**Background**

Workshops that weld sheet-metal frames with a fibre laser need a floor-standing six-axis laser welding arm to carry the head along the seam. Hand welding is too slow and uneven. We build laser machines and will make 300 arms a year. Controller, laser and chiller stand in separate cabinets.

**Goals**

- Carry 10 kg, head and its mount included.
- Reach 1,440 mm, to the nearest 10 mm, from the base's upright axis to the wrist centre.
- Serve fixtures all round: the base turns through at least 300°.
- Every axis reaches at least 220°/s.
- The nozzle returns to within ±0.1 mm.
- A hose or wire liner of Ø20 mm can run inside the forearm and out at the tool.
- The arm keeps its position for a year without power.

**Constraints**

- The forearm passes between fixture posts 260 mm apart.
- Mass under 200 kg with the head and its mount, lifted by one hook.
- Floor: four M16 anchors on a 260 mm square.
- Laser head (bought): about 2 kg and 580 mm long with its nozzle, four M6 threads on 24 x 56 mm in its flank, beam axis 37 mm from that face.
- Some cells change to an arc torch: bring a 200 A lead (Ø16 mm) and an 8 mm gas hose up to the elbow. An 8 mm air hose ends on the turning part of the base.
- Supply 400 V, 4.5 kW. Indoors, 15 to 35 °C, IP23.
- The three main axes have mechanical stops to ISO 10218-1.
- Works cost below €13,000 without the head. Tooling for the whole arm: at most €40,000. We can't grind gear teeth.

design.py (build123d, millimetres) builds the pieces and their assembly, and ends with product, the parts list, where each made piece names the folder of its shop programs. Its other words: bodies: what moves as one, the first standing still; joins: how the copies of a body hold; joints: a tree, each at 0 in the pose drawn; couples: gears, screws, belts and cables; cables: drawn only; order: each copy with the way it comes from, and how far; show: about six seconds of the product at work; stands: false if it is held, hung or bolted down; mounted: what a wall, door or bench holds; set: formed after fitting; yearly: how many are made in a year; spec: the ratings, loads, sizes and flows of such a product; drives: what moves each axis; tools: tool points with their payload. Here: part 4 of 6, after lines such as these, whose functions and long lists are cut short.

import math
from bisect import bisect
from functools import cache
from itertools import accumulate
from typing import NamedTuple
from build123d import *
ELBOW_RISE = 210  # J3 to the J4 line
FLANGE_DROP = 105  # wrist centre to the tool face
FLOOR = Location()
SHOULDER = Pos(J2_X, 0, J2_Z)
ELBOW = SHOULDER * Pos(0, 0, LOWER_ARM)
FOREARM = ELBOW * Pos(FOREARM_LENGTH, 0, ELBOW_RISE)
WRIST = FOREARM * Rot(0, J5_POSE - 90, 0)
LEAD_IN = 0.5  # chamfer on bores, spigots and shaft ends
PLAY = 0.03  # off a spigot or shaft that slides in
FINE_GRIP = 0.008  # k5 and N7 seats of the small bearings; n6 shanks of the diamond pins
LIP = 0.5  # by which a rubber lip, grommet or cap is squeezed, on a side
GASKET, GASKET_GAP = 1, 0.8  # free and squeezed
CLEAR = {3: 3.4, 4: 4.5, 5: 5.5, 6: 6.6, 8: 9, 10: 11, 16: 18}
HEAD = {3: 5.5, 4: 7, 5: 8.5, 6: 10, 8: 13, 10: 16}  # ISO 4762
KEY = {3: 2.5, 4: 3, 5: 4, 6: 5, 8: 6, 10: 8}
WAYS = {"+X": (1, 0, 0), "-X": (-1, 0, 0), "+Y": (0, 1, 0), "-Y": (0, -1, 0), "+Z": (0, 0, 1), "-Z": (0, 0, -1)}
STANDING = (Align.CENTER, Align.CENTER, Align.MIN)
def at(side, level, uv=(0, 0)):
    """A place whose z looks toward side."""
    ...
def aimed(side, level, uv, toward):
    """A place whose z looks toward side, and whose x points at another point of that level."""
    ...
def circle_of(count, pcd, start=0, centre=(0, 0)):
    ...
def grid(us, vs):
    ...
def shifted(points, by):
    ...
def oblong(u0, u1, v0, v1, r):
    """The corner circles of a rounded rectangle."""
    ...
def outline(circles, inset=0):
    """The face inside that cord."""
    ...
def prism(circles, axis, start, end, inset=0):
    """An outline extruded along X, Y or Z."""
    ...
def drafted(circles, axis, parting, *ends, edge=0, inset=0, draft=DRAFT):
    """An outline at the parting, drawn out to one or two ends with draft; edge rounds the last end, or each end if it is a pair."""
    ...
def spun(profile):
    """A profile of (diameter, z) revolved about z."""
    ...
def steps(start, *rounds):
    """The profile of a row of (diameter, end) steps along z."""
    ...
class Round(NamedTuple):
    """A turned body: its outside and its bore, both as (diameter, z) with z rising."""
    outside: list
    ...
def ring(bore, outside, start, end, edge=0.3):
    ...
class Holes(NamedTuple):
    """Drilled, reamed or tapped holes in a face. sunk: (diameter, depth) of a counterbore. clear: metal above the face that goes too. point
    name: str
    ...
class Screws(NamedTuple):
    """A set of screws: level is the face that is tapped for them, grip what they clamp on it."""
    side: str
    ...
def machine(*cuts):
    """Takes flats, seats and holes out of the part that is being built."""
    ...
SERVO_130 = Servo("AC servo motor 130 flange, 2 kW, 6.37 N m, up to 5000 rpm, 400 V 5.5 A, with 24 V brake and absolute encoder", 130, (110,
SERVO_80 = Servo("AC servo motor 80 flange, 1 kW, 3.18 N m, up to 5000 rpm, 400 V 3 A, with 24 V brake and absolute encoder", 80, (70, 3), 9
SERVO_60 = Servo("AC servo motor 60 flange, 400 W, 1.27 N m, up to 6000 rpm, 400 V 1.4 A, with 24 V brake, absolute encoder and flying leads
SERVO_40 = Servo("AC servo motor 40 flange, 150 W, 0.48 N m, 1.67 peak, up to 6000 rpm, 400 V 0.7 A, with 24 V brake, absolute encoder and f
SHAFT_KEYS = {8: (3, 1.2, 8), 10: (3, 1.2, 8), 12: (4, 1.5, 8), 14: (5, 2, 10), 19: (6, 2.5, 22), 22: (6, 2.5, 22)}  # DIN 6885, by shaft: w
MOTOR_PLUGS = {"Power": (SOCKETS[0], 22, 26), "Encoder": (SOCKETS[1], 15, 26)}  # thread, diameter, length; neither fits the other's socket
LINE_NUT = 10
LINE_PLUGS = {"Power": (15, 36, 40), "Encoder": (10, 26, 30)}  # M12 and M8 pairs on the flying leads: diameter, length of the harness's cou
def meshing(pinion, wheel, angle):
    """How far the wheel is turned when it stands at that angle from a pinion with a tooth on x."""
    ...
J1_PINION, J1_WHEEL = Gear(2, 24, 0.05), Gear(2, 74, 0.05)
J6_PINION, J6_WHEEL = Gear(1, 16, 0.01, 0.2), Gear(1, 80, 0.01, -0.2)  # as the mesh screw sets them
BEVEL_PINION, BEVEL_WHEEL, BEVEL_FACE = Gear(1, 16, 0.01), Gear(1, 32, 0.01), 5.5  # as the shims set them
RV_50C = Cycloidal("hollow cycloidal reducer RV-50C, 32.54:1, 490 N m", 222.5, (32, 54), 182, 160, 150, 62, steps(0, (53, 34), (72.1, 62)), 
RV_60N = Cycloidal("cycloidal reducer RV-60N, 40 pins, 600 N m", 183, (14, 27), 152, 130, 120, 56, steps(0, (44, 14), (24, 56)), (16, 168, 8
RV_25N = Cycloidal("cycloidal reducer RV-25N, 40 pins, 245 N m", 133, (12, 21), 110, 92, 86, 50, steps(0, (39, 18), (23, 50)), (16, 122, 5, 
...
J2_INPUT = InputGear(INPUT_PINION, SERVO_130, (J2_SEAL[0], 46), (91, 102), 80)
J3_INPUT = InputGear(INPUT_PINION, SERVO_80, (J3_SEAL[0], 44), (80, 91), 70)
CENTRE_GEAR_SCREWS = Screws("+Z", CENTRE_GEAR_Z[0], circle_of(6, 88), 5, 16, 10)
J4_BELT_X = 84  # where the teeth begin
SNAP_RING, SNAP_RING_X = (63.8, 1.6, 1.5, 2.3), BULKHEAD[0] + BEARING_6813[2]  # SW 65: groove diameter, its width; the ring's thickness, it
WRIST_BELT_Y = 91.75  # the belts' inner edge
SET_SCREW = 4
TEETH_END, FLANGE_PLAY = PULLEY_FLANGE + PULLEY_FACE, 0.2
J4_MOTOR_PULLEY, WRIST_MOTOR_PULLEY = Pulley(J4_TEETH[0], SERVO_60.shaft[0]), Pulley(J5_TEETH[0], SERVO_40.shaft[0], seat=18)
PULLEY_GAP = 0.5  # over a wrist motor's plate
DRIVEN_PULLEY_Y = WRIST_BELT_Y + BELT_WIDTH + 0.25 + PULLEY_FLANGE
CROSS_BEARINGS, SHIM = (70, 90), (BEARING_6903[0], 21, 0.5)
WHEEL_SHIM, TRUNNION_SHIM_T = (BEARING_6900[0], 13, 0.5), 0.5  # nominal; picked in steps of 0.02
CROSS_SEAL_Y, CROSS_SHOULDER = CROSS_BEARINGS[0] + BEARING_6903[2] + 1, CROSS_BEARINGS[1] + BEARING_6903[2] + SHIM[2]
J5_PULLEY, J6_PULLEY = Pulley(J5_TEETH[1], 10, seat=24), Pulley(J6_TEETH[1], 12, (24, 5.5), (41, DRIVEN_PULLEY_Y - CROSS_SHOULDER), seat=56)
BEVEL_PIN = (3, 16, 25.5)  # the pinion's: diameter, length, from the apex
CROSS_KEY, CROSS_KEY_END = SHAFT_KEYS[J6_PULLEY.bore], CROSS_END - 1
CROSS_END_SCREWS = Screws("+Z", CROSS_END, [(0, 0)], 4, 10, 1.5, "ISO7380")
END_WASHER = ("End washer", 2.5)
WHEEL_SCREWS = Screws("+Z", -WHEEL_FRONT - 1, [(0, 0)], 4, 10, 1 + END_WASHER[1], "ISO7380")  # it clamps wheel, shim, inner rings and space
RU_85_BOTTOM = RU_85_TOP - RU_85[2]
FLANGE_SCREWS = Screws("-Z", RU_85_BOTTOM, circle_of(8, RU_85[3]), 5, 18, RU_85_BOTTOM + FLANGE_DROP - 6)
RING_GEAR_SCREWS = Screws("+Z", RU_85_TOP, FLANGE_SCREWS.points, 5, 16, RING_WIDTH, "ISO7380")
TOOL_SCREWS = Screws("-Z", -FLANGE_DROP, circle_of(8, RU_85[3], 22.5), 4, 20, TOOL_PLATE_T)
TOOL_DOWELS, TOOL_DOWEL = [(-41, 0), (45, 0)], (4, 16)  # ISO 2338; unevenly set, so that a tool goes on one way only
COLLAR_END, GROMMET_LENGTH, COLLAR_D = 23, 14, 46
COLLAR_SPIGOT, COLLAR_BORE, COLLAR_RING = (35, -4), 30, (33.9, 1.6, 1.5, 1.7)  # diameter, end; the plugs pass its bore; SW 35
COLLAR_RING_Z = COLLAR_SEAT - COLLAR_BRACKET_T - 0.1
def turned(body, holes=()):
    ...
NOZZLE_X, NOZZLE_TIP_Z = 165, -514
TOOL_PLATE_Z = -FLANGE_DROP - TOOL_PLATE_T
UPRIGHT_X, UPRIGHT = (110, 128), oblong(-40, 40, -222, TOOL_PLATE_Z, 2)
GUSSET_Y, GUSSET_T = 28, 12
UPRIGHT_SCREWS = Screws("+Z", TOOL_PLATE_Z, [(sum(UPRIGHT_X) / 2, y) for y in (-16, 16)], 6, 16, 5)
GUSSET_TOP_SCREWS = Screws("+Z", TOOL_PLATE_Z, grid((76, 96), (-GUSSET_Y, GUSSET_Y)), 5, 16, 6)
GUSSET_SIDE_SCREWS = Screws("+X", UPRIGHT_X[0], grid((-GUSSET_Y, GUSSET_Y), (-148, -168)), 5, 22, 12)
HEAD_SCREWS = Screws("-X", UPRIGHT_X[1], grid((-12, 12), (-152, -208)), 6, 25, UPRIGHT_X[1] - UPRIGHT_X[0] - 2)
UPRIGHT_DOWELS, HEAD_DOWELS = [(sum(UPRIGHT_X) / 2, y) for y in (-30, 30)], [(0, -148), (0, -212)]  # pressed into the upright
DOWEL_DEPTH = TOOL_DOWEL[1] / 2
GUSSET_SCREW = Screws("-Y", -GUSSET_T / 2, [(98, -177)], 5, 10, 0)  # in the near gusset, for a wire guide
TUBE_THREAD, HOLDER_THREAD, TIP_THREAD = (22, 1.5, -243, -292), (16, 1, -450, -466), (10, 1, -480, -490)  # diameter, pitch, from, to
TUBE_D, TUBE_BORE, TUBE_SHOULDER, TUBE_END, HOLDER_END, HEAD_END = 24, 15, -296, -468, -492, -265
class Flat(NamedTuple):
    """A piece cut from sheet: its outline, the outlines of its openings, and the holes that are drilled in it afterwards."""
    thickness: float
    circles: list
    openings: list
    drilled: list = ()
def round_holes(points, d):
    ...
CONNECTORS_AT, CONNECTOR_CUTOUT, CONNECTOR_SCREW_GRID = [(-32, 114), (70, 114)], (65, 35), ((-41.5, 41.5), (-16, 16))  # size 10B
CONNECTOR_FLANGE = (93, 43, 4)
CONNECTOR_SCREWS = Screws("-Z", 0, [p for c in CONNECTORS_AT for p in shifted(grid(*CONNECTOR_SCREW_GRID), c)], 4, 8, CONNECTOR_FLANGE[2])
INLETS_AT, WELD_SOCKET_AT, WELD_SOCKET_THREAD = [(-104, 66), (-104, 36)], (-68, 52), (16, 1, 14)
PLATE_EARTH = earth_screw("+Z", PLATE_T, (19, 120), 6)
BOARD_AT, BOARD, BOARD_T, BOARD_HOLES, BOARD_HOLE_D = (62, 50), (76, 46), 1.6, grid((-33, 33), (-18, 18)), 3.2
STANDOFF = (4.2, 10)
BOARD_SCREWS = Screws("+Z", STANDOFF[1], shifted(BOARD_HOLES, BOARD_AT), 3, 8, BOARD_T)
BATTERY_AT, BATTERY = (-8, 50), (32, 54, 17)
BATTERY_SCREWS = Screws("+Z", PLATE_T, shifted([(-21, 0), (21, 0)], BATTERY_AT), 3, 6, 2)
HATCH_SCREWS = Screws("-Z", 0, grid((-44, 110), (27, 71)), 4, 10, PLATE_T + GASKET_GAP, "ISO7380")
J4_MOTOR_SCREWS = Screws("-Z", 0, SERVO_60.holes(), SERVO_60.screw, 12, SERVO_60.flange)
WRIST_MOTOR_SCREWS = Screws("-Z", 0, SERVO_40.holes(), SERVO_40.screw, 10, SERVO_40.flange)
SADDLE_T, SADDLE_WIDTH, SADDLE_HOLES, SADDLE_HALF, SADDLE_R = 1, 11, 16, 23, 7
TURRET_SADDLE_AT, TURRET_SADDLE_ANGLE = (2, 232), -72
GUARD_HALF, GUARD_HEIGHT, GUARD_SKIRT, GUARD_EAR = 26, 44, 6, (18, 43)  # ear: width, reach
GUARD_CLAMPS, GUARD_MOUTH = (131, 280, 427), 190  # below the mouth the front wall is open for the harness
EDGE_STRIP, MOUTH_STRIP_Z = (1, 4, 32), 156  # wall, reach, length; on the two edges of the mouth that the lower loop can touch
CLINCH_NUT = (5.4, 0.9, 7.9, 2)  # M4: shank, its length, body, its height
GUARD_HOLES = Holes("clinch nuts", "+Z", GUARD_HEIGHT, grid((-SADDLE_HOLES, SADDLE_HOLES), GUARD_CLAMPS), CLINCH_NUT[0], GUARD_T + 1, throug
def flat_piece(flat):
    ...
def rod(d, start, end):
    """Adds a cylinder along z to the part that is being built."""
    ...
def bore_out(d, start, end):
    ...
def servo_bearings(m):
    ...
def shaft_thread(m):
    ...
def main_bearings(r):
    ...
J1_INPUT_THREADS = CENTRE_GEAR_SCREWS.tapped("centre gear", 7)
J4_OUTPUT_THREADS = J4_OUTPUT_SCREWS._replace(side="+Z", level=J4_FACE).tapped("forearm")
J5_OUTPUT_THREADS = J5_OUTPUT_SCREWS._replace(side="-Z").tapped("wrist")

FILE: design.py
def make_roller_outer():
    return turned(ring(84.1, RU_85[1], RU_85_BOTTOM, RU_85_TOP), [RU_85_SCREWS.passing("screws", (9.5, RU_85[2] - RU_85_SCREWS.grip))])


def make_lip_seal(size):
    bore, outside, width = size
    return spun([(bore - 0.3, 0), (bore + 3, 0), (bore + 3, width - 2), (outside - 3, width - 2), (outside - 3, 0), (outside + 0.1, 0), (outside + 0.1, width), (bore + 2, width), (bore - 0.3, 2)])


def make_o_ring(name):
    return Solid.make_torus((O_RINGS[name] + O_CORD) / 2, O_CORD / 2)


def make_belt(teeth, length):
    """Round the driven pulley at the origin and the motor's on x."""
    wheels = [(0, 0, pulley_d(teeth[1]) / 2), (belt_centres(teeth, length), 0, pulley_d(teeth[0]) / 2)]
    with BuildPart() as belt:
        with BuildSketch():
            add(outline(wheels, -BELT_BACK))
            add(outline(wheels), mode=Mode.SUBTRACT)
        extrude(amount=BELT_WIDTH)
    return belt.part


def open_ring(bore, outside, thickness):
    with BuildPart() as clip:
        with BuildSketch():
            Circle(outside / 2)
            Circle(bore / 2, mode=Mode.SUBTRACT)
            Rectangle(outside, 4, align=(Align.MIN, Align.CENTER), mode=Mode.SUBTRACT)
        extrude(amount=thickness)
    return clip.part


def make_snap_ring(size):
    return open_ring(size[0], size[0] + 2 * size[3], size[2])


def make_cap(d, length, rim=0):
    """A push-in cap with a barb at its inner end; z = 0 under its rim."""
    return spun([(0, -length), (d - 1, -length), (d + 2 * LIP, 1.5 - length), (d + 0.1, 2 - length), (d + 0.1, 0), *([(d + 2 * rim, 0), (d + 2 * rim - 2, 1.5), (0, 1.5)] if rim else [(0, 0)])])


def make_bevel_room_cap():
    """A cup, with its floor on z = 0."""
    return turned(Round(steps(0, (BEVEL_ROOM_D + 0.3, 4)), steps(0, (0, 1.5), (BEVEL_ROOM_D - 4, 4)), 0.3))


def make_buffer():
    return turned(ring(STOP_PIN[0] - 2 * LIP, BUFFER[0], 0, BUFFER[1], 1))


# ---------------------------------------------------------------- bought: fasteners and fittings
def hexagon(across, start, end, mode=Mode.ADD):
    extrude(Face(Wire.make_polygon([(*p, start) for p in circle_of(6, across / math.cos(math.pi / 6))])), end - start, dir=(0, 0, 1), mode=mode)


def make_screw(standard, d, length):
    tip = min(0.12 * d, 0.6)
    shank = [(0, -length), (d - 2 * tip, -length), (d, tip - length), (d, 0)]
    head = {"ISO4762": [(HEAD[d], 0), (HEAD[d], 0.9 * d), (0.9 * HEAD[d], d), (0, d)], "ISO7380": [(1.9 * d, 0), (1.9 * d, 0.08 * d), (1.72 * d, 0.22 * d), (0.8 * d, 0.55 * d), (0, 0.55 * d)], "ISO4026": [(0, 0)]}[standard]
    top, key = head[-1][1], KEY[d] if standard == "ISO4762" else d / 2
    with BuildPart() as screw:
        add(spun(shank + head))
        hexagon(key, top - (0.55 if standard == "ISO4762" else 0.35) * d, top, Mode.SUBTRACT)
    return screw.part


def make_washer(bore, outside, thickness):
    return turned(ring(bore, outside, 0, thickness, 1))


def make_nut(d, across, height):
    with BuildPart() as nut:
        hexagon(across, 0, height)
        bore_out(d, 0, height)
    return nut.part


def make_clinch_nut():
    shank, length, body, height = CLINCH_NUT
    return turned(Round(steps(-length, (shank, 0), (body, height)), steps(-length, (4, height)), 1))


def make_earth_lug():
    """Eye at the origin, barrel along x."""
    thickness, reach, barrel = EARTH_LUG
    with BuildPart() as lug:
        with BuildSketch():
            add(outline([(0, 0, 4), (reach / 2 + 1, 0, barrel / 2 - 0.2)]))
            Circle(4.3 / 2, mode=Mode.SUBTRACT)
        extrude(amount=thickness)
        add(prism([(0, barrel / 2 - 0.2, barrel / 2)], "X", reach / 2, reach))
    return lug.part


def make_dowel(d, length):
    return turned(ring(0, d, 0, length, d / 10))


def make_diamond_pin(pin):
    """The head stands on z = 0, with its lands on y; the shank is n6."""
    land, shank_d, tip = pin.land / 2, pin.shank_d + FINE_GRIP, pin.d - 2 * pin.lead * math.tan(math.radians(DIAMOND_TAPER))
    heel = math.sqrt(pin.d ** 2 / 4 - land ** 2)
    waist = land + heel * math.tan(math.radians(DIAMOND_FLATS))
    with BuildPart() as part:
        add(spun([(0, -pin.shank), (shank_d - LEAD_IN, -pin.shank), (shank_d, 1 - pin.shank), (shank_d, 0), (pin.d, 0), (pin.d, pin.head - pin.lead), (tip, pin.head), (0, pin.head)]))
        with BuildSketch():
            Circle(pin.d)
            Polygon((waist, 0), (land, heel), (land, pin.d), (-land, pin.d), (-land, heel), (-waist, 0), (-land, -heel), (-land, -pin.d), (land, -pin.d), (land, -heel), align=None, mode=Mode.SUBTRACT)
        extrude(amount=pin.head, mode=Mode.SUBTRACT)
    return part.part


def make_key():
    with BuildPart() as key:
        add(key_on(J6_PULLEY.bore, CROSS_KEY_END))
    return key.part


def make_standoff():
    return turned(ring(3, STANDOFF[0], 0, STANDOFF[1], 1))


def make_taper_plug(d, _, length):
    with BuildPart() as plug:
        rod(d, -length, 0)
        hexagon(d / 2, -length / 2, 0, Mode.SUBTRACT)
    return plug.part


GLAND_SIZE, TWIN_GLAND_SIZE = (30, (27, 26), LEAD_D), (36, (33, 26))  # across flats, nose, bore
INLET_SIZE = (17, (15, 18), 8)


def make_fitting(thread, length, across, nose, bore=0):
    """A screw-in fitting: thread under z = 0, then a hexagon and a round nose (diameter, end)."""
    with BuildPart() as fitting:
        add(Round(steps(-length, (thread, 0), nose), steps(-length, (bore, nose[1])) if bore else (), min(1.5, nose[0] / 16)).solid())
        hexagon(across, 0, across / 4)
        if bore:
            bore_out(bore, 0, across / 4)
    return fitting.part


def make_twin_gland():
    """It comes apart in halves round its leads, so that their plugs pass the tapped hole; the halves are drawn as one"""
    with BuildPart() as gland:
        add(make_fitting(TWIN_GLAND[0], TWIN_GLAND[2], *TWIN_GLAND_SIZE))
        for offset, d in TWIN_HOLES:
            add(prism([(offset, 0, d / 2)], "Z", -TWIN_GLAND[2], TWIN_GLAND_SIZE[1][1]), mode=Mode.SUBTRACT)
    return gland.part


def make_eye_bolt():
    thread, length, bore, outside = EYE
    with BuildPart() as eye:
        rod(thread, -length, 0)
        Cone(15, 10, 9, align=STANDING)
        with Locations((0, 0, outside / 2 + 2)):
            Torus((bore + outside) / 4, (outside - bore) / 4, rotation=(90, 0, 0))
    return eye.part


def make_grommet(bore, hole):
    return turned(ring(bore, hole + 2 * LIP, -GROMMET_LENGTH, 0, 0.8))


def make_clamp(clamp):
    """Its two halves are drawn as one"""
    with BuildPart() as block:
        with BuildSketch():
            RectangleRounded(CLAMP_WIDTH, clamp.ears + 12, 3)
        extrude(amount=clamp.height)
        with BuildSketch(Plane.YZ):
            for y, d in clamp.lines:
                with Locations((y, clamp.height / 2)):
                    Circle(d / 2)
        extrude(amount=CLAMP_WIDTH, both=True, mode=Mode.SUBTRACT)
        machine(Holes("screws", "-Z", 0, clamp.holes(), CLEAR[5], clamp.height, through=True))
    return block.part


def make_base_clamp():
    """Lines and screws along z. Its halves are closed on the lines before it goes in, and are drawn as one"""
    return flat_piece(Flat(CLAMP_WIDTH, BASE_CLAMP, [*([(y, LANE_Z, d / 2)] for y, d in BASE_LANES), *round_holes(BASE_CLAMP_SCREWS.points, CLEAR[5])]))


def make_lead_tie():
    """Its screw at the origin; the loop lies toward +x, about y."""
    bore, band, width = TIE_LOOP
    centre = (TIE_REACH, CLIP_FOOT + bore / 2)
    with BuildPart() as tie:
        add(prism(oblong(-5, TIE_REACH + 5, -5, 5, 2), "Z", 0, CLIP_FOOT))
        add(prism([(*centre, bore / 2 + band)], "Y", -width / 2, width / 2))
        add(prism([(*centre, bore / 2 - 0.1)], "Y", -width, width), mode=Mode.SUBTRACT)
        bore_out(CLEAR[4], 0, CLIP_FOOT)
    return tie.part


def make_harness_clip():
    """Its screw at the origin; the loop lies toward -x, about y."""
    band, width = HARNESS_CLIP[:2]
    centre = (-HARNESS_CLIP[2], HARNESS_D / 2 + band)
    with BuildPart() as clip:
        add(prism([(*centre, HARNESS_D / 2 + band)], "Y", -width / 2, width / 2))
        add(prism(oblong(centre[0], 0, -width / 2, width / 2, 0), "Z", 0, CLIP_TAB))
        add(prism(oblong(-6, 6, -width / 2, width / 2, 3), "Z", 0, CLIP_TAB))
        add(prism([(*centre, HARNESS_D / 2 - LIP)], "Y", -width, width), mode=Mode.SUBTRACT)
        bore_out(CLEAR[5], 0, CLIP_TAB)
    return clip.part


def make_edge_strip():
    """Along y; the sheet's edge lies on x = 0 and the sheet toward -x, about z = 0."""
    wall, reach, length = EDGE_STRIP
    with BuildPart() as strip:
        add(prism(oblong(-reach, wall + 0.5, -GUARD_T / 2 - wall, GUARD_T / 2 + wall, wall), "Y", -length / 2, length / 2))
        add(prism(oblong(-2 * reach, 0, 0.15 - GUARD_T / 2, GUARD_T / 2 - 0.15, 0), "Y", -length, length), mode=Mode.SUBTRACT)
    return strip.part


def connector_flange(start, end):
    with BuildPart() as flange:
        with BuildSketch(Plane.XY.offset(start)):
            RectangleRounded(*CONNECTOR_FLANGE[:2], 4)
            RectangleRounded(*CONNECTOR_CUTOUT, 3, mode=Mode.SUBTRACT)
            with Locations(*grid(*CONNECTOR_SCREW_GRID)):
                Circle(CLEAR[4] / 2, mode=Mode.SUBTRACT)
        extrude(amount=end - start)
    return flange.part


def make_connector_gasket():
    return connector_flange(0, GASKET)


def make_connector_housing():
    with BuildPart() as housing:
        add(connector_flange(GASKET_GAP, CONNECTOR_FLANGE[2]))
        add(prism(oblong(-35, 35, -21.5, 21.5, 5), "Z", GASKET_GAP, 24))
        add(prism(oblong(-CONNECTOR_CUTOUT[0] / 2 + 1, CONNECTOR_CUTOUT[0] / 2 - 1, -CONNECTOR_CUTOUT[1] / 2 + 1, CONNECTOR_CUTOUT[1] / 2 - 1, 3), "Z", -12, 34))
        # one lever, on the upper long side: two arms, a bar and a thumb plate
        for s in (-1, 1):
            add(prism([(0, 15, 5), (-28, 29, 5)], "X", s * 35, s * 37))
        add(prism([(-28, 29, 3)], "X", -36, 36))
        add(prism([(-28, 30, 1.5), (-50, 19, 1.5)], "X", -20, 20))
    return housing.part

def make_connector_hood():
    with BuildPart() as hood:
        add(drafted(oblong(-35, 35, -21.5, 21.5, 5), "Z", 24, 70, edge=7, draft=3))
        add(prism(oblong(-22, 22, 37, 60, 3), "Y", -22, 22))
        add(prism([(0, 38, 3)], "X", -38, 38))  # the pins that the lever grips
        add(prism(oblong(-CONNECTOR_CUTOUT[0] / 2 + 1, CONNECTOR_CUTOUT[0] / 2 - 1, -CONNECTOR_CUTOUT[1] / 2 + 1, CONNECTOR_CUTOUT[1] / 2 - 1, 3), "Z", 24, 34), mode=Mode.SUBTRACT)
    return hood.part


def make_hood_gland():
    with BuildPart() as gland:
        hexagon(30, 0, 5)
        add(ring(0, 27, 5, 11).solid())
        hexagon(30, 11, 20)
        add(ring(0, 28, 20, 26, 2).solid())
        bore_out(POWER_TRUNK, 0, 26)
    return gland.part


def make_battery():
    with BuildPart() as pack:
        with BuildSketch():
            SlotCenterToCenter(42, 10)
            with Locations(*shifted(BATTERY_SCREWS.points, (-BATTERY_AT[0], -BATTERY_AT[1]))):
                Circle(CLEAR[3] / 2, mode=Mode.SUBTRACT)
        extrude(amount=BATTERY_SCREWS.grip)
        add(drafted(oblong(-BATTERY[0] / 2, BATTERY[0] / 2, -BATTERY[1] / 2, BATTERY[1] / 2, 7), "Z", 0, BATTERY[2], edge=5))
    return pack.part


def make_cable_lug():
    """Barrel along -z from the cable's end, palm across y."""
    with BuildPart() as lug:
        rod(LEAD_D - 1, -16, 0)
        with BuildSketch(Plane.XZ):
            add(outline([(-6, -16, 2), (0, -36, 14), (6, -16, 2)]))
            with Locations((0, -36)):
                Circle(6.5, mode=Mode.SUBTRACT)
        extrude(amount=2, both=True)
    return lug.part


def make_hose_coupling():
    return turned(Round(steps(-40, (13, -20), (17, 0)), (), 1))


def make_lead_plug():
    return turned(Round(steps(-44, (22, -36), (28, -10), (13, 0)), (), 1.5))


# ---------------------------------------------------------------- bought: laser head, from J5
CAMERA_AT, COLLIMATOR_X = (169, -54), 160
HEAD_THREADS = [HEAD_SCREWS.tapped("bracket"), Holes("nozzle", "-Z", HEAD_END, [(NOZZLE_X, 0)], TUBE_THREAD[0], 28, TUBE_THREAD[1], True)]
OPTICS = {"Collimating lens": (COLLIMATOR_X, -20, 5), "Focus lens": (NOZZLE_X, -196, 5), "Protective window": (NOZZLE_X, -218, 2)}  # x, z, thickness
OPTIC_D = 25
MIRROR_COVER = Pos(CAMERA_AT[0], -53, -176) * Rot(135, 0, 0)
BARREL_FOOT = -129
HEAD_SCREW_PLACES = [*(at("+Z", BARREL_FOOT, p) for p in shifted(grid((-17, 17), (-18, 18)), CAMERA_AT)), at("-Y", -24, (147, -83)), at("-Y", -28, (178, -220)), at("+X", CAMERA_AT[0] + 20, (-44, -176)),
                     Pos(COLLIMATOR_X, 0) * Rot(0, 0, -24) * at("-Y", -25, (0, 52))]
HEAD_PORTS = [at("-Y", -24, (146, -118)), at("-Y", -28, (151, -224)), Pos(NOZZLE_X, 0) * at("+X", 20, (0, -247))]  # water in and out, and gas


def make_head_body():
    with BuildPart() as head:
        add(prism(oblong(142, 192, -28, 28, 4), "Z", -232, -200))
        add(prism(oblong(142, 188, -28, 28, 3), "Z", -200, -128))
        add(prism(oblong(UPRIGHT_X[1], 144, -22, 22, 2), "Z", -224, -140))
        add(prism(oblong(139, 183, -24, 24, 5), "Z", -128, -47))
        add(Round(steps(-47, (40, 29), (46, 32), (50, 66)), (), 2).solid().moved(Pos(COLLIMATOR_X, 0)))
        add(Round(steps(HEAD_END, (40, -240), (46, -232))).solid().moved(Pos(NOZZLE_X, 0)))
        add(prism([(0, -96, 17)], "Y", 24, 62).moved(Pos(COLLIMATOR_X, 0)))  # wobble motor
        # the camera's branch: mirror box and lens barrel
        add(prism([(-78, -151, 0), (-28, -201, 0), (-27, -133, 0), (-78, -133, 0)], "X", CAMERA_AT[0] - 20, CAMERA_AT[0] + 20))
        add(prism(oblong(CAMERA_AT[0] - 21, CAMERA_AT[0] + 21, CAMERA_AT[1] - 22, CAMERA_AT[1] + 22, 3), "Z", -133, BARREL_FOOT))
        add(Round(steps(-133, (35, -82), (39, -76), (31, -66))).solid().moved(Pos(*CAMERA_AT)))
        add(prism([(CAMERA_AT[1], -103, 8)], "X", CAMERA_AT[0], CAMERA_AT[0] + 19))
        # the beam's way
        add(prism([(COLLIMATOR_X, 0, OPTIC_D / 2 - 2)], "Z", -104, 60), mode=Mode.SUBTRACT)
        add(prism([(NOZZLE_X, 0, OPTIC_D / 2 - 2)], "Z", HEAD_END + 20, -88), mode=Mode.SUBTRACT)
        for x, z, thickness in OPTICS.values():
            add(prism([(x, 0, OPTIC_D / 2)], "Z", z, z + thickness), mode=Mode.SUBTRACT)
        machine(*HEAD_THREADS, Holes("dowels", "-X", UPRIGHT_X[1], HEAD_DOWELS, TOOL_DOWEL[0] + PLAY, DOWEL_DEPTH + 1))
    return head.part


def make_optic(name):
    return turned(ring(0, OPTIC_D, 0, OPTICS[name][2], 0.2))


def make_head_screw():
    with BuildPart() as screw:
        rod(HEAD[3], 0, 3)
        hexagon(KEY[3], 1.5, 3, Mode.SUBTRACT)
    return screw.part


def make_mirror_cover():
    with BuildPart() as cover:
        with BuildSketch():
            RectangleRounded(36, 66, 2)
        extrude(amount=2)
    return cover.part


def make_camera():
    with BuildPart() as camera:
        Box(50, 44, 46, align=STANDING)
        chamfer(camera.edges().filter_by(Axis.Z), 2)
    return camera.part


def make_camera_plug(d, length):
    return turned(Round(steps(0, (d, length * 0.75), (d * 0.6, length))))


def make_knob(d, length):
    return turned(Round(steps(0, (d, length * 0.6), (d * 0.75, length)), (), 1))


# ---------------------------------------------------------------- where every copy sits
class Fit(NamedTuple):
    role: str
    piece: str
    body: str
    place: Location


FITS = []


def fit(role, piece, body, *places):
    FITS.extend(Fit(role, piece, body, place) for place in places)


def one(piece, body, *places):
    fit(piece, piece, body, *places)


def screw_name(standard, d, length):
    return {"ISO4762": "Cap screw", "ISO7380": "Button screw", "ISO4026": "Set screw"}[standard] + f" M{d}x{length}"


def screw_in(role, body, frame, screws, washer=None):
    """A set of screws; washer: its piece and thickness."""
    fit(role, screw_name(screws.standard, screws.d, screws.length), body, *(frame * place for place in screws.places()))
    if washer:
        fit(role + " washers", washer[0], body, *(frame * place * Pos(0, 0, -washer[1]) for place in screws.places()))


def bearing(role, name, outer, inner, *places):
    fit(role, name + " outer ring", outer, *places)
    fit(role, name + " inner ring", inner, *places)


def servo(axis, m, body, place, shaft=None):
    """A motor, with its two plugs if it has sockets; shaft is the rotor's place if it is turned."""
    name, rotor = f"Servo {m.frame}", f"{axis} rotor"
    for part in ("stator", "brake", "encoder"):
        fit(f"{axis} motor", f"{name} {part}", body, place)
    fit(f"{axis} motor", f"{name} rotor", rotor, shaft or place)
    bearing(f"{axis} motor", f"{name} bearing", body, rotor, *(place * Pos(0, 0, z) for z in servo_bearings(m)))
    if m.plugs:
        for kind, outlet in zip(MOTOR_PLUGS, m.outlets()):
            fit(f"{axis} plugs", f"{kind} motor plug", body, place * outlet)


def line_plugs(axis, body, frame, screw, way):
    """The two pairs on a motor's flying leads, one above the other in their clip; way: from the couplings toward the motor."""
    clip = frame * at(screw.side, screw.level, screw.points[0]) * Rot(0, 0, -90 * sum(WAYS[screw.side]))
    fit(f"{axis} clip", "Plug clip", body, clip)
    screw_in(f"{axis} clip screw", body, frame, screw)
    for k, kind in enumerate(LINE_PLUGS):
        for part in ("coupling", "plug"):
            fit(f"{axis} plugs", f"{kind} line {part}", body, clip * at(way, CLIP_EAR, (k * CLIP_ROW, CLIP_HEIGHT)) * Pos(0, 0, LINE_NUT + CLIP_WIDTH / 2))


def stop_on(axis, body, frame, seat):
    place = frame * at(seat.side, seat.level, seat.centre)
    fit(f"{axis} stop pin", "Stop pin", body, place * Pos(0, 0, -STOP_DEPTH))
    fit(f"{axis} buffer", "Buffer", body, place)


def plug_in(body, frame, port):
    fit(port.name, "Grease plug" if port.d == PLUG[0] else "Drain plug", body, frame * at(port.side, port.level, port.points[0]))


def cycloidal(axis, r, carrier, case, place, turn=0):
    role = f"{axis} reducer"
    fit(role, f"{role} case", case, place * Rot(0, 0, turn))
    fit(role, f"{role} carrier", carrier, place)
    fit(f"{axis} dowel", "Carrier dowel", carrier, place * aimed("+Z", 0, r.dowel_at(), (0, 0)))
    fit(role, f"{role} main bearing", case, *(place * Pos(0, 0, z) for z in main_bearings(r)))
    fit(role, f"{role} output seal", case, place)
    for k, crank in enumerate(r.cranks()):
        fit(role, f"{role} crank", f"{axis} crank {k + 1}", place * crank)
    one(f"{axis} O-ring", case, place * Pos(0, 0, r.flange[1] + O_AT))


def dowel_pair(role, side, level, points):
    """A round dowel and a diamond pin, pressed into a face of the flange or the bracket."""
    fit(role, "Dowel", "flange", WRIST * at(side, level, points[0]) * Pos(0, 0, -DOWEL_DEPTH))
    fit(role, "Diamond pin", "flange", WRIST * aimed(side, level, points[1], points[0]))


def pulley_on(role, piece, spec, body, place):
    fit(role, piece, body, place)
    if spec.seat:
        fit(role + " flange", SECOND_FLANGES[piece], body, place * Pos(0, 0, TEETH_END))
    for hole in spec.set_screws():
        fit(role + " screw", screw_name("ISO4026", SET_SCREW, 4), body, place * at("+X", spec.bore / 2 + SHAFT_KEYS[spec.bore][1] + 4, hole.points[0]))


def clamp_on(role, body, place):
    fit(role, "Lead clamp", body, place)
    screw_in(role + " screws", body, place, Screws("+Z", 0, [(-SADDLE_HOLES, 0), (SADDLE_HOLES, 0)], 4, 5, SADDLE_T))


def earth_on(link, body, frame, screw, heading):
    """Toothed washer, lug and screw; the lug's barrel lies at that heading."""
    place = frame * at(screw.side, screw.level, screw.points[0]) * Rot(0, 0, heading)
    fit(f"{link} earth washer", "Toothed washer", body, place)
    fit(f"{link} earth lug", "Earth lug", body, place * Pos(0, 0, EARTH_WASHER))
    screw_in(f"{link} earth screw", body, frame, screw)


def face_ring(name, body, place):
    """An O-ring in its recess under that face."""
    one(f"{name} O-ring", body, place * Pos(0, 0, -O_GROOVE[0] / 2))


def leading(end, toward):
    """The place of a plug on a cable's end, whose z looks back along the cable."""
    return Plane(end, z_dir=Vector(toward) - Vector(end), x_dir=Vector(0, 1, 0).cross(Vector(toward) - Vector(end))).location


WASHER_M4, WASHER_M5, KEEPER, SEALING_WASHER = ("Washer M4", 0.8), ("Washer M5", 1), ("Keeper washer", 1), ("Sealing washer", 1)
SECOND_FLANGES = {"Wrist motor pulley": "Motor pulley flange", "J5 pulley": "J5 pulley flange", "J6 pulley": "J6 pulley flange"}
SQUEEZE = (GASKET - GASKET_GAP) / 2
PLATE = at("+X", BOX_REAR - GASKET_GAP - PLATE_T)
HATCH_COVER = PLATE * Pos(0, 0, -GASKET_GAP - PLATE_T)
J1 = Pos(0, 0, J1_FACE)
J1_MOTOR = at("-Z", TURRET_FLOOR, J1_MOTOR_AT) * Rot(0, 0, 180)
CENTRE_GEAR_TURN = Rot(0, 0, meshing(J1_PINION, J1_WHEEL, J1_MOTOR_ANGLE + 180))
J2_MOTOR = SHOULDER * at("-Y", J2_MOTOR_FACE) * Rot(0, 0, 180)
J3_MOTOR = ELBOW * at("-Y", J3_MOTOR_FACE)
J4 = ELBOW * at("+X", 0, J4_AT)
J4_MOTOR = ELBOW * at("-X", BULKHEAD[0], (J4_MOTOR_Y, ELBOW_RISE))
J5 = FOREARM * at("+Y", 0)
WRIST_MOTORS = {"J5": FOREARM * at("+Y", SIDE_Y, J5_MOTOR_AT), "J6": FOREARM * at("-Y", -SIDE_Y, J6_MOTOR_AT) * Rot(0, 0, 180)}
CROSS = WRIST * at("-Y", 0)
J6_SHAFT = WRIST * Pos(*J6_SHAFT_AT) * Rot(0, 0, 180 / J6_PINION.teeth)
BEVELS = {BEVEL_PINION: CROSS * Pos(0, 0, -J6_SHAFT_AT[1]) * Rot(0, 0, -90), BEVEL_WHEEL: J6_SHAFT * at("-Z", 0)}
GUARD = SHOULDER * at("-Y", GUARD_Y, (GUARD_X, 0))
BRACKET = at("-Y", BRACKET_Y)
NOZZLE = WRIST * Pos(NOZZLE_X, 0)
LUG_END, COUPLING_END, PLUG_END = (72, -238, 846), (132, -93, 1307), (1063, 36, 898)

# base
one("Base", "base", FLOOR)
one("Cable tube", "base", FLOOR)
fit("upper bush", "Tube bush", "base", at("+Z", J1_TUBE_TOP))
fit("lower bush", "Tube bush", "base", at("-Z", J1_TUBE_SCREWS.seat()))
screw_in("tube screws", "base", FLOOR, J1_TUBE_SCREWS)
face_ring("Tube", "base", at("-Z", DECK[0]))
face_ring("J1 carrier", "base", J1)
earth_on("base", "base", FLOOR, BASE_EARTH, -90)
screw_in("J1 carrier screws", "base", FLOOR, J1_CARRIER_SCREWS)
stop_on("J1", "base", FLOOR, J1_STOP)
plug_in("base", FLOOR, J1_DRAIN[1])
screw_in("bonding screw", "base", bond_place(), BOND_SCREWS)
one("Base clamp", "base", at("+X", BASE_CLAMP_SCREWS.seat()))
screw_in("base clamp screws", "base", FLOOR, BASE_CLAMP_SCREWS)
one("Connector plate", "base", PLATE)
one("Plate gasket", "base", PLATE * Pos(0, 0, PLATE_T - SQUEEZE))
screw_in("plate screws", "base", FLOOR, PLATE_SCREWS)
for kind, centre in zip(("Power", "Signal"), CONNECTORS_AT):
    for part in ("housing", "hood"):
        fit(f"{kind} connector", f"{kind} connector {part}", "base", PLATE * at("-Z", 0, centre))
    fit(f"{kind} connector", f"{kind} connector gland", "base", PLATE * at("-Z", -70, centre))
one("Connector gasket", "base", *(PLATE * at("-Z", 0, centre) * Pos(0, 0, -SQUEEZE) for centre in CONNECTORS_AT))
screw_in("connector screws", "base", PLATE, CONNECTOR_SCREWS)
fit("inlets", "Bulkhead fitting", "base", *(PLATE * at("-Z", 0, p) for p in INLETS_AT))
fit("inlet nuts", "Thin nut M14", "base", *(PLATE * Pos(*p, PLATE_T) for p in INLETS_AT))
one("Welding socket", "base", PLATE * at("-Z", 0, WELD_SOCKET_AT))
fit("socket nut", "Thin nut M16", "base", PLATE * Pos(*WELD_SOCKET_AT, PLATE_T))
earth_on("plate", "base", PLATE, PLATE_EARTH, -90)
one("Battery gasket", "base", PLATE * Pos(0, 0, SQUEEZE - GASKET))
one("Battery cover", "base", HATCH_COVER)
screw_in("hatch screws", "base", PLATE, HATCH_SCREWS)
one("Standoff", "base", *(HATCH_COVER * Pos(*p) for p in BOARD_SCREWS.points))
one("Battery board", "base", HATCH_COVER * Pos(*BOARD_AT, STANDOFF[1]))
screw_in("board screws", "base", HATCH_COVER, BOARD_SCREWS)
one("Battery pack", "base", HATCH_COVER * Pos(*BATTERY_AT, PLATE_T))
screw_in("battery screws", "base", HATCH_COVER, BATTERY_SCREWS)

# J1 and turret
one("Turret", "turret", FLOOR)
cycloidal("J1", RV_50C, "base", "turret", J1, J1_MOTOR_ANGLE)
fit("J1 reducer", "J1 reducer input", "J1 centre gear", CENTRE_GEAR_TURN)
screw_in("J1 case screws", "turret", FLOOR, J1_CASE_SCREWS)
one("Centre gear", "J1 centre gear", CENTRE_GEAR_TURN)
screw_in("centre gear screws", "J1 centre gear", CENTRE_GEAR_TURN, CENTRE_GEAR_SCREWS)
bearing("centre bearing", "Bearing 6812", "turret", "J1 centre gear", Pos(0, 0, GEAR_ROOM_TOP))
one("J1 seal", "turret", Pos(0, 0, GEAR_ROOM_TOP + 12))
servo("J1", SERVO_130, "turret", J1_MOTOR)
one("J1 pinion", "J1 rotor", J1_MOTOR)
screw_in("J1 gear screw", "J1 rotor", J1_MOTOR, J1_INPUT.screws())
screw_in("J1 motor screws", "turret", FLOOR, J1_MOTOR_SCREWS)
face_ring("J1 motor", "turret", at("+Z", TURRET_FLOOR, J1_MOTOR_AT))
for _, mouth in TURRET_PORTS:
    plug_in("turret", FLOOR, mouth)
earth_on("turret", "turret", FLOOR, TURRET_EARTH, 80)
one("Eye bolt", "turret", *(at("+Z", seat, place) * Rot(0, 0, turn) for place, seat, turn in EYES))
one("Turret clamp", "turret", at("+Z", TURRET_LOW_FLOOR, TURRET_CLAMP_AT) * Rot(0, 0, 90))
screw_in("trunk screws", "turret", FLOOR, TURRET_CLAMP_SCREWS)
screw_in("side screws", "turret", FLOOR, SIDE_SCREWS)
screw_in("rim screw", "turret", FLOOR, RIM_SCREW)
one("Lid gasket", "turret", Pos(0, 0, CABLE_BOX_TOP - SQUEEZE))
one("Turret lid", "turret", Pos(0, 0, CABLE_BOX_TOP + GASKET_GAP))
screw_in("lid screws", "turret", FLOOR, LID_SCREWS)
fit("lead gland", "Cable gland", "turret", at("-Y", 1 - CABLE_BOX_HALF, LEAD_GLAND_AT))
fit("motor glands", "Twin gland", "turret", at("+Y", CABLE_BOX_HALF - 1, J1_GLAND_AT), at("+Y", J2_GLAND_Y, J2_GLAND_AT))
fit("air outlet", "Bulkhead fitting", "turret", at("-Y", 1 - CABLE_BOX_HALF, AIR_FITTING_AT))
fit("turret grommet", "Harness grommet", "turret", at("+X", 11, HARNESS_EXIT))
one("Lead bracket", "turret", BRACKET)
screw_in("bracket screws", "turret", FLOOR, BRACKET_SCREWS)
clamp_on("bracket clamp", "turret", BRACKET * Pos(*TURRET_SADDLE_AT, BRACKET_T) * Rot(0, 0, TURRET_SADDLE_ANGLE))

# J2 and lower arm
one("Lower arm", "lower arm", SHOULDER)
cycloidal("J2", RV_60N, "turret", "lower arm", SHOULDER * at("-Y", J2_FACE))
screw_in("J2 case screws", "lower arm", SHOULDER, J2_CASE_SCREWS)
one("Stop dog", "lower arm", SHOULDER * at("+Y", J2_CASE_SCREWS.seat()) * Rot(0, 0, -DOG_ANGLE))
screw_in("dog screws", "lower arm", SHOULDER, DOG_SCREWS)
fit("dog dowels", "Dog dowel", "lower arm", *(SHOULDER * at("+Y", J2_CASE_SCREWS.seat() - CASE_DOWEL[2], p) for p in RV_60N.case_pins()))
one("Stop buffer", "turret", SHOULDER * at("-Y", J2_DOG_WAY.floor))
screw_in("J2 carrier screws", "turret", FLOOR, J2_CARRIER_SCREWS)
one("J2 seal", "turret", SHOULDER * at("+Y", J2_SEAL_Y))
face_ring("J2 carrier", "turret", SHOULDER * at("-Y", J2_FACE))
servo("J2", SERVO_130, "turret", J2_MOTOR)
one("J2 input gear", "J2 rotor", J2_MOTOR)
screw_in("J2 gear screw", "J2 rotor", J2_MOTOR, J2_INPUT.screws(SEALING_WASHER[1]), SEALING_WASHER)
screw_in("J2 motor screws", "turret", FLOOR, J2_MOTOR_SCREWS)
for axis, seat in zip(("J2", "J3"), ARM_STOPS):
    stop_on(axis, "lower arm", SHOULDER, seat)
fit("arm grease plugs", "Grease plug", "lower arm", *(SHOULDER * at("-Y", ports.level, p) for ports in ARM_PORTS for p in ports.points))
earth_on("arm", "lower arm", SHOULDER, ARM_EARTH, 90)
one("Harness guard", "lower arm", GUARD)
one("Edge strip", "lower arm", GUARD * Pos(GUARD_HALF - 2 * GUARD_T, MOUTH_STRIP_Z, GUARD_HEIGHT - GUARD_T / 2),
    GUARD * Plane((GUARD_T / 2 - GUARD_HALF, GUARD_Z[0], GUARD_SKIRT + EDGE_STRIP[2] / 2 + 1), (0, -1, 0), (1, 0, 0)).location)
one("Harness clip", "lower arm", *(SHOULDER * at("-Y", GUARD_Y, p) for p in HARNESS_CLIP_SCREWS.points))
screw_in("harness clip screws", "lower arm", SHOULDER, HARNESS_CLIP_SCREWS)
one("Clinch nut", "lower arm", *(GUARD * at("-Z", GUARD_HEIGHT - GUARD_T, p) for p in GUARD_HOLES.points))
screw_in("guard screws", "lower arm", SHOULDER, GUARD_SCREWS, WASHER_M5)
for height in GUARD_CLAMPS:
    clamp_on("guard clamps", "lower arm", GUARD * Pos(0, height, GUARD_HEIGHT))
one("Cable lug", "lower arm", leading(LUG_END, (114, -238, 886)))

# J3 and elbow
one("Elbow housing", "elbow", ELBOW)
cycloidal("J3", RV_25N, "elbow", "lower arm", ELBOW * at("-Y", J3_FACE))
screw_in("J3 case screws", "lower arm", SHOULDER, J3_CASE_SCREWS)
screw_in("J3 carrier screws", "elbow", ELBOW, J3_CARRIER_SCREWS, WASHER_M8)
one("J3 seal", "elbow", ELBOW * at("+Y", J3_SEAL_Y))
plug_in("elbow", ELBOW, J3_PORT[1])
face_ring("J3 carrier", "elbow", ELBOW * at("-Y", J3_FACE))
servo("J3", SERVO_80, "elbow", J3_MOTOR * Rot(0, 0, -NECK_ANGLE), J3_MOTOR)
one("J3 input gear", "J3 rotor", J3_MOTOR)
screw_in("J3 gear screw", "J3 rotor", J3_MOTOR, J3_INPUT.screws(SEALING_WASHER[1]), SEALING_WASHER)
screw_in("J3 motor screws", "elbow", ELBOW, J3_MOTOR_SCREWS)
fit("J3 gland", "Twin gland", "elbow", ELBOW * at("+Y", J3_GLAND_Y, J3_GLAND_AT))
one("Elbow clamp", "elbow", ELBOW * at("-Y", DOME_Y, ELBOW_CLAMP_AT) * Rot(0, 0, NECK_ANGLE))
screw_in("elbow clamp screws", "elbow", ELBOW, ELBOW_CLAMP_SCREWS)
earth_on("elbow", "elbow", ELBOW, ELBOW_EARTH, -90)
one("Dome gasket", "elbow", ELBOW * at("-Y", DOME_Y + SQUEEZE))
one("Elbow dome", "elbow", ELBOW)
screw_in("dome screws", "elbow", ELBOW, DOME_SCREWS)
one("Harness collar", "elbow", ELBOW * SPOUT * Rot(0, 0, 180))
one("Collar bracket", "elbow", ELBOW * COLLAR_BRACKET)
one("Collar ring", "elbow", ELBOW * SPOUT * Pos(0, 0, COLLAR_RING_Z - COLLAR_RING[2]))
screw_in("collar screws", "elbow", ELBOW, COLLAR_SCREWS)
screw_in("neck screw", "elbow", ELBOW, NECK_SCREW)
fit("collar grommet", "Harness grommet", "elbow", ELBOW * SPOUT * Pos(0, 0, COLLAR_END))

fit("gas outlet", "Bulkhead fitting", "elbow", ELBOW * at("-X", DOME_PORT_X, DOME_PORTS[0].points[0]))
one("Signal socket", "elbow", ELBOW * at("-X", DOME_PORT_X, DOME_PORTS[1].points[0]))
one("Hose coupling", "elbow", leading(COUPLING_END, (175, -93, 1319)))
fit("bulkhead grommets", "Grommet", "elbow", *(ELBOW * at("-X", BULKHEAD[0], p) for p in J4_CABLE_HOLES))
one("Rear gasket", "elbow", ELBOW * at("+X", REAR_RIM_X - SQUEEZE))
one("Elbow rear cover", "elbow", ELBOW)
screw_in("rear cover screws", "elbow", ELBOW, REAR_SCREWS)
one("Rear cap", "elbow", ELBOW * at("-X", REAR_COVER_X, J4_AT))

# J4 and forearm
servo("J4", SERVO_60, "elbow", J4_MOTOR * Rot(0, 0, 90))
line_plugs("J4", "elbow", ELBOW, J4_CLIP_SCREW, "+Y")
one("Lead tie", "elbow", ELBOW * J4_TIE)
screw_in("tie screw", "elbow", ELBOW, J4_TIE_SCREW)
one("J4 motor plate", "elbow", J4_MOTOR)
screw_in("J4 motor screws", "elbow", J4_MOTOR, J4_MOTOR_SCREWS)
screw_in("J4 plate screws", "elbow", ELBOW, J4_PLATE_SCREWS, WASHER_M5)
pulley_on("J4 motor pulley", "J4 motor pulley", J4_MOTOR_PULLEY, "J4 rotor", J4_MOTOR * at("-Z", BULKHEAD[0] - J4_BELT_X + PULLEY_FLANGE) * Rot(0, 0, -90))
one("J4 belt", "elbow", J4 * Pos(0, 0, J4_BELT_X + (PULLEY_FACE - BELT_WIDTH) / 2))
for part, body in (("case", "elbow"), ("output", "forearm"), ("wave generator", "J4 input")):
    fit("J4 reducer", f"J4 reducer {part}", body, J4)
screw_in("J4 case screws", "elbow", ELBOW, J4_CASE_SCREWS)
one("J4 hollow pulley", "J4 input", J4)
bearing("J4 bearing", "Bearing 6813", "elbow", "J4 input", J4 * Pos(0, 0, BULKHEAD[0]))
one("Snap ring", "J4 input", J4 * Pos(0, 0, SNAP_RING_X))
screw_in("keeper screws", "elbow", ELBOW, J4_KEEPER_SCREWS, KEEPER)
one("Liner", "forearm", J4)
one("Forearm", "forearm", FOREARM)
screw_in("J4 output screws", "forearm", FOREARM, J4_OUTPUT_SCREWS, WASHER_M6)
fit("J4 dowel", "Carrier dowel", "forearm", FOREARM * aimed("-X", J4_OUTPUT_SCREWS.level, J4_DOWEL_AT, (0, 0)))
fit("driver caps", "Hole cap", "forearm", *(FOREARM * at("+X", FORK_END, p) for p in ACCESS_HOLES.points))
screw_in("top screw", "forearm", FOREARM, TOP_SCREWS)
earth_on("forearm", "forearm", FOREARM, FOREARM_EARTH, 180)
fit("forearm grommets", "Grommet", "forearm", *(FOREARM * at(hole.side, hole.level, LEAD_HOLE_AT) * Pos(0, 0, 2) for hole in LEAD_HOLES))
for axis, plate_screws, side, motor_at in (("J5", J5_PLATE_SCREWS, 1, J5_MOTOR_AT), ("J6", J6_PLATE_SCREWS, -1, J6_MOTOR_AT)):
    servo(axis, SERVO_40, "forearm", WRIST_MOTORS[axis])
    line_plugs(axis, "forearm", FOREARM, WRIST_CLIP_SCREWS[axis], "-Y" if side > 0 else "+Y")
    fit(f"{axis} motor plate", "Wrist motor plate", "forearm", WRIST_MOTORS[axis])
    screw_in(f"{axis} motor screws", "forearm", WRIST_MOTORS[axis], WRIST_MOTOR_SCREWS)
    screw_in(f"{axis} plate screws", "forearm", FOREARM, plate_screws, WASHER_M4)
    pulley_on(f"{axis} motor pulley", "Wrist motor pulley", WRIST_MOTOR_PULLEY, f"{axis} rotor", WRIST_MOTORS[axis] * Pos(0, 0, WRIST_PLATE_T + PULLEY_GAP))
    one(f"{axis} belt", "forearm", FOREARM * at("-Y", side * (WRIST_BELT_Y + BELT_WIDTH / 2) + BELT_WIDTH / 2) * Rot(0, 0, math.degrees(math.atan2(*motor_at[::-1]))))
    cover = "Far" if side > 0 else "Near"
    fit(f"{cover} gasket", "Cover gasket", "forearm", FOREARM * at("-Y", side * (SIDE_Y + GASKET_GAP / 2) + GASKET / 2))
    one(f"{cover} forearm cover", "forearm", FOREARM)
    screw_in(f"{cover} cover screws", "forearm", FOREARM, COVER_SCREWS[side])

# J5 and wrist
one("Wrist housing", "wrist", WRIST)
fit("J5 reducer", "J5 reducer case", "forearm", J5)
fit("J5 reducer", "J5 reducer output", "wrist", WRIST * at("+Y", 0))
fit("J5 reducer", "J5 reducer wave generator", "J5 input", J5)
screw_in("J5 case screws", "forearm", FOREARM, J5_CASE_SCREWS)
screw_in("J5 output screws", "wrist", WRIST, J5_OUTPUT_SCREWS)
pulley_on("J5 pulley", "J5 pulley", J5_PULLEY, "J5 input", J5 * Pos(0, 0, SIDE_Y + WRIST_PLATE_T + PULLEY_GAP))
one("Trunnion", "wrist", CROSS)
one("Trunnion shim", "wrist", CROSS * Pos(0, 0, CHEEK_Y))
screw_in("trunnion screws", "wrist", WRIST, TRUNNION_SCREWS)
bearing("J5 bearing", "Bearing 6813", "forearm", "wrist", CROSS * Pos(0, 0, -J5_BEARING_Y - BEARING_6813[2]))
one("Bevel room cap", "wrist", WRIST * at("-Y", BEVEL_CAP_Y))
plug_in("wrist", WRIST, WRIST_OUTLET)
screw_in("guide screw", "wrist", WRIST, WRIST_BLANK_SCREWS)
one("Grease nipple", "wrist", WRIST * at("+X", WRIST_JIG_HOLES[0].level, NIPPLE_AT))

# J6
one("Cross shaft", "J6 cross shaft", CROSS)
for k, (name, level) in enumerate(zip(("Bearing 6903", "Sealed bearing 6903"), CROSS_BEARINGS), 1):
    bearing(f"cross bearing {k}", name, "wrist", "J6 cross shaft", CROSS * Pos(0, 0, level))
one("Shim", "J6 cross shaft", CROSS * Pos(0, 0, CROSS_SHOULDER - SHIM[2]))
one("Cross shaft seal", "wrist", CROSS * Pos(0, 0, CROSS_SEAL_Y))
one("Key", "J6 cross shaft", CROSS)
screw_in("J6 pulley screw", "J6 cross shaft", CROSS, CROSS_END_SCREWS, KEEPER)
pulley_on("J6 pulley", "J6 pulley", J6_PULLEY, "J6 cross shaft", CROSS * at("-Z", DRIVEN_PULLEY_Y))
for name, gear, body in (("Bevel pinion", BEVEL_PINION, "J6 cross shaft"), ("Bevel wheel", BEVEL_WHEEL, "J6 pinion shaft")):
    one(name, body, BEVELS[gear])
one("Bevel pinion pin", "J6 cross shaft", BEVELS[BEVEL_PINION] * at("+Y", 0, (0, BEVEL_PIN[2])))
one("Wheel shim", "J6 pinion shaft", J6_SHAFT * Pos(0, 0, J6_BEARING_TOP))
screw_in("wheel screw", "J6 pinion shaft", J6_SHAFT, WHEEL_SCREWS, END_WASHER)
one("Inner spacer", "J6 pinion shaft", J6_SHAFT)
one("Pinion shaft", "J6 pinion shaft", J6_SHAFT)
for k, height in ((1, GEAR_ROOF), (2, J6_BEARING_TOP - BEARING_6900[2])):
    bearing(f"pinion bearing {k}", "Bearing 6900", "wrist", "J6 pinion shaft", J6_SHAFT * Pos(0, 0, height))
one("Bearing spacer", "wrist", J6_SHAFT)
fit("spacer screw", screw_name("ISO4026", 5, 10), "wrist", WRIST * at("+X", (BEARING_6900[1] - PLAY) / 2 + 10, (J6_SHAFT_AT[1], J6_SPACER_Z)))
bearing("J6 bearing", "Roller bearing", "wrist", "flange", WRIST)
screw_in("J6 bearing screws", "wrist", WRIST, RU_85_SCREWS)
one("J6 seal", "wrist", WRIST * at("-Z", WRIST_BOTTOM + J6_SEAL[2]))
one("J6 inner seal", "wrist", WRIST * Pos(0, 0, GEAR_ROOF))
one("Ring gear", "flange", WRIST)
fit("mesh screw", screw_name("ISO4026", 5, 8), "wrist", WRIST * at("+Y", RU_85[1] / 2 + 8, MESH_SCREW.points[0]))
screw_in("ring gear screws", "flange", WRIST, RING_GEAR_SCREWS)
one("Tool flange", "flange", WRIST)
screw_in("flange screws", "flange", WRIST, FLANGE_SCREWS)
dowel_pair("tool dowels", "-Z", -FLANGE_DROP, TOOL_DOWELS)

# bracket and laser head
one("Tool plate", "flange", WRIST)
one("Upright", "flange", WRIST)
dowel_pair("upright dowels", "+Z", TOOL_PLATE_Z, UPRIGHT_DOWELS)
dowel_pair("head dowels", "+X", UPRIGHT_X[1], HEAD_DOWELS)
one("Gusset", "flange", *(WRIST * Pos(0, y) for y in (-GUSSET_Y, GUSSET_Y)))
screw_in("gusset screw", "flange", WRIST * Pos(0, -GUSSET_Y), GUSSET_SCREW)
for role, screws in (("tool screws", TOOL_SCREWS), ("upright screws", UPRIGHT_SCREWS), ("gusset top screws", GUSSET_TOP_SCREWS), ("gusset side screws", GUSSET_SIDE_SCREWS), ("head screws", HEAD_SCREWS)):
    screw_in(role, "flange", WRIST, screws)
fit("head", "Head body", "flange", WRIST)
for name, (x, z, _) in OPTICS.items():
    fit("head", name, "flange", WRIST * Pos(x, 0, z))
fit("head", "Mirror cover", "flange", WRIST * MIRROR_COVER)
fit("head", "Head screw", "flange", *(WRIST * place for place in HEAD_SCREW_PLACES))
fit("head", "Head port", "flange", *(WRIST * place for place in HEAD_PORTS))
fit("head", "Camera", "flange", WRIST * Pos(*CAMERA_AT, -66))
fit("head", "Video plug", "flange", WRIST * Pos(CAMERA_AT[0] - 13, CAMERA_AT[1], -20))
fit("head", "Camera supply plug", "flange", WRIST * Pos(CAMERA_AT[0] + 9, CAMERA_AT[1], -20))
fit("head", "Focus knob", "flange", WRIST * at("+X", CAMERA_AT[0] + 19, (CAMERA_AT[1], -103)))
fit("head", "Drawer knob", "flange", WRIST * at("+X", 192, (0, OPTICS["Protective window"][1])))
for name in ("Nozzle tube", "Lock ring", "Tip holder", "Nozzle tip"):
    one(name, "flange", NOZZLE)
one("Lead plug", "flange", leading(PLUG_END, (1101, 36, 932)))

COPIES = [f"{f.piece}-{sum(g.piece == f.piece for g in FITS[:k + 1])}" for k, f in enumerate(FITS)]


def named(*roles):
    return [copy for copy, f in zip(COPIES, FITS) if f.role in roles]


def copy_of(role, part=""):
    return next(copy for copy in named(role) if part in copy)


def placed(name, piece):
    return [f.place * piece for f in FITS if f.piece == name]


# ---------------------------------------------------------------- pieces
BLUE, BLACK, BRIGHT = "#0a6fe0 paint", "black paint", "aluminium"
IRON, A356, ALUMINIUM, STEEL, PLATE_STEEL, GEAR_STEEL, STAINLESS = "ductile iron", "aluminium A356", "aluminium 6061-T6", "steel DC01", "mild steel S235", "case-hardening steel 16MnCr5", "stainless steel 304"
MADE = {
    "Base": (IRON, BLUE), "Turret": (IRON, BLUE), "Lower arm": (A356, BLUE), "Elbow housing": (A356, BLUE), "Forearm": (A356, BLUE), "Wrist housing": (A356, BLUE),
    "Elbow dome": (A356, BLUE), "Elbow rear cover": (A356, BLUE), "Near forearm cover": (A356, BLUE), "Far forearm cover": (A356, BLUE),
    "Connector plate": (PLATE_STEEL, BLUE), "Turret lid": (STEEL, BLUE), "Harness guard": (STEEL, BLACK), "Lead bracket": (PLATE_STEEL, BLACK), "Lead clamp": (STAINLESS, "stainless steel"),
    "J4 motor plate": (PLATE_STEEL, "zinc steel"), "Wrist motor plate": (PLATE_STEEL, "zinc steel"),
    "Plate gasket": ("rubber NBR", "black rubber"), "Lid gasket": ("rubber NBR", "black rubber"), "Cover gasket": ("rubber NBR", "black rubber"),
    "J1 pinion": (GEAR_STEEL, "steel"), "Centre gear": (GEAR_STEEL, "steel"), "J2 input gear": (GEAR_STEEL, "steel"), "J3 input gear": (GEAR_STEEL, "steel"), "Pinion shaft": (GEAR_STEEL, "steel"), "Ring gear": (GEAR_STEEL, "steel"),
    "Cable tube": ("steel C45", "blackened steel"), "Trunnion": ("steel C45", "blackened steel"), "Cross shaft": ("steel C45", "steel"), "Bearing spacer": ("steel C45", "steel"), "Tool flange": ("steel C45", "nickel"),
    "J4 hollow pulley": (ALUMINIUM, BRIGHT), "J4 motor pulley": (ALUMINIUM, BRIGHT), "Wrist motor pulley": (ALUMINIUM, BRIGHT), "J5 pulley": (ALUMINIUM, BRIGHT), "J6 pulley": (ALUMINIUM, BRIGHT),
    "Liner": (ALUMINIUM, BRIGHT), "Harness collar": (ALUMINIUM, BRIGHT), "Tool plate": (ALUMINIUM, BRIGHT), "Upright": (ALUMINIUM, BRIGHT), "Gusset": (ALUMINIUM, BRIGHT),
    "Nozzle tube": (ALUMINIUM, BRIGHT), "Lock ring": (ALUMINIUM, BRIGHT), "Tip holder": ("stainless steel 303", "stainless steel"), "Nozzle tip": ("copper", "copper"), "Battery board": ("FR4", "green plastic"),
    "Dome gasket": ("rubber NBR", "black rubber"), "Rear gasket": ("rubber NBR", "black rubber"),
    "Stop dog": ("alloy steel 42CrMo4", "blackened steel"), "Stop buffer": ("rubber NBR", "black rubber"), "Tube bush": ("acetal (POM)", "white plastic"),
    "Inner spacer": ("steel C45", "steel"), "Trunnion shim": (STAINLESS, "stainless steel"), "Collar bracket": (STEEL, "zinc steel"), "Battery cover": (PLATE_STEEL, BLUE), "Battery gasket": ("rubber NBR", "black rubber"),
    **{flange: (STEEL, "zinc steel") for flange in SECOND_FLANGES.values()},
}


def thread(male, d, pitch, start, end):
    return [{"male": male, "d": d, "pitch": pitch, "from": (0, 0, start), "to": (0, 0, end)}]


def bought(name, grams, finish="steel", material="steel", threads=()):
    return {"bought": name, "grams": round(grams, 1), "finish": finish, "material": material, **({"threads": threads} if threads else {})}


def rubber(name, grams):
    return bought(name, grams, "black rubber", "rubber NBR")


def servo_pieces(m):
    name, rings = f"Servo {m.frame}", (m.bearing[1] ** 2 - m.bearing[0] ** 2) * m.bearing[2] / 230
    shaft_end, power, signal = (holes.threads() for holes in (shaft_thread(m), m.socket(0), m.socket(1))) if m.plugs else ((), (), ())
    return {f"{name} stator": bought(m.name, 0.52 * m.grams, BLACK), f"{name} rotor": bought(m.name, 0.22 * m.grams, threads=shaft_end),
            f"{name} brake": bought(m.name, 0.18 * m.grams, BLACK, threads=power), f"{name} encoder": bought(m.name, 0.04 * m.grams, BLACK, "aluminium", signal),
            f"{name} bearing outer ring": bought(m.name, 0.7 * rings), f"{name} bearing inner ring": bought(m.name, 0.3 * rings)}


def cycloidal_pieces(axis, r):
    name = f"{axis} reducer"
    last = {f"{name} crank": bought(r.name, 0.03 * r.grams)} if r.crank_gear else {f"{name} input": bought(r.name, 0.05 * r.grams, threads=J1_INPUT_THREADS.threads())}
    return {f"{name} case": bought(r.name, 0.32 * r.grams), f"{name} carrier": bought(r.name, 0.52 * r.grams, threads=r.carrier_screws().tapped("").threads()), f"{name} main bearing": bought(r.name, 0.033 * r.grams),
            f"{name} output seal": rubber(r.name, 0.004 * r.grams), **last}


def bearing_pieces(name, kind, grams=0, threads=()):
    return {f"{name} {part} ring": bought(kind, share * grams, material="bearing steel 100Cr6", threads=tapped) if grams else {"bought": kind} for part, share, tapped in (("outer", 0.68, ()), ("inner", 0.32, threads))}


def fitting(name, grams, finish, material, d, pitch, length):
    return bought(name, grams, finish, material, thread(True, d, pitch, 0, -length))


J4_REDUCER, J5_REDUCER = "large-bore strain wave reducer unit, 30:1, 54 N m, 100 peak, with crossed roller bearing", "strain wave reducer unit, size 20, 80:1, 34 N m, 74 peak, with crossed roller bearing"
HEAD_UNIT = "water-cooled fibre laser wobble welding head, 3 kW, 1080 nm, with camera"  # the beam passes through; its optics lose about 1% to the water
CONNECTORS = {"Power": "heavy-duty connector size 10B, 18 contacts and earth, 500 V 16 A, one-lever housing and hood", "Signal": "heavy-duty connector size 10B, 42 contacts and earth, 250 V 10 A, one-lever housing and hood"}
LINE_PAIRS = {"Power": "in-line connector M12, M-coded, 5 contacts and earth, 630 V 8 A, moulded on its leads", "Encoder": "in-line connector M8, A-coded, 6 contacts, 30 V 1.5 A, moulded on its leads"}
BOUGHT = {
    **servo_pieces(SERVO_130), **servo_pieces(SERVO_80), **servo_pieces(SERVO_60), **servo_pieces(SERVO_40),
    **cycloidal_pieces("J1", RV_50C), **cycloidal_pieces("J2", RV_60N), **cycloidal_pieces("J3", RV_25N),
    "J4 reducer case": bought(J4_REDUCER, 1250), "J4 reducer output": bought(J4_REDUCER, 1150, threads=J4_OUTPUT_THREADS.threads()), "J4 reducer wave generator": bought(J4_REDUCER, 500),

    "J5 reducer case": bought(J5_REDUCER, 500), "J5 reducer output": bought(J5_REDUCER, 330, threads=J5_OUTPUT_THREADS.threads()), "J5 reducer wave generator": bought(J5_REDUCER, 150),
    "Bevel pinion": bought("bevel gear, module 1, 16 teeth, hardened and lapped", 13), "Bevel wheel": bought("bevel gear, module 1, 32 teeth, hardened and lapped, bore 10 with a flat", 34),
    "Bevel pinion pin": bought("spring pin ISO 8752 {} x {}".format(*BEVEL_PIN), 0.5, "blackened steel", "spring steel"), "Wheel shim": bought("shim ring {} x {} x {}".format(*WHEEL_SHIM), 0.2),
    # C3 where the seat stretches the inner ring: over the pressed-in bevel pinion, and on the m5 seats of the trunnion and of the aluminium J4 pulley
    **bearing_pieces("Bearing 6903", "ball bearing 6903 C3, 17 x 30 x 7", 18), **bearing_pieces("Sealed bearing 6903", "sealed ball bearing 6903-2RS, 17 x 30 x 7", 18),
    **bearing_pieces("Bearing 6900", "BEARING 6900"), **bearing_pieces("Bearing 6812", "ball bearing 6812, 60 x 78 x 10", 105),
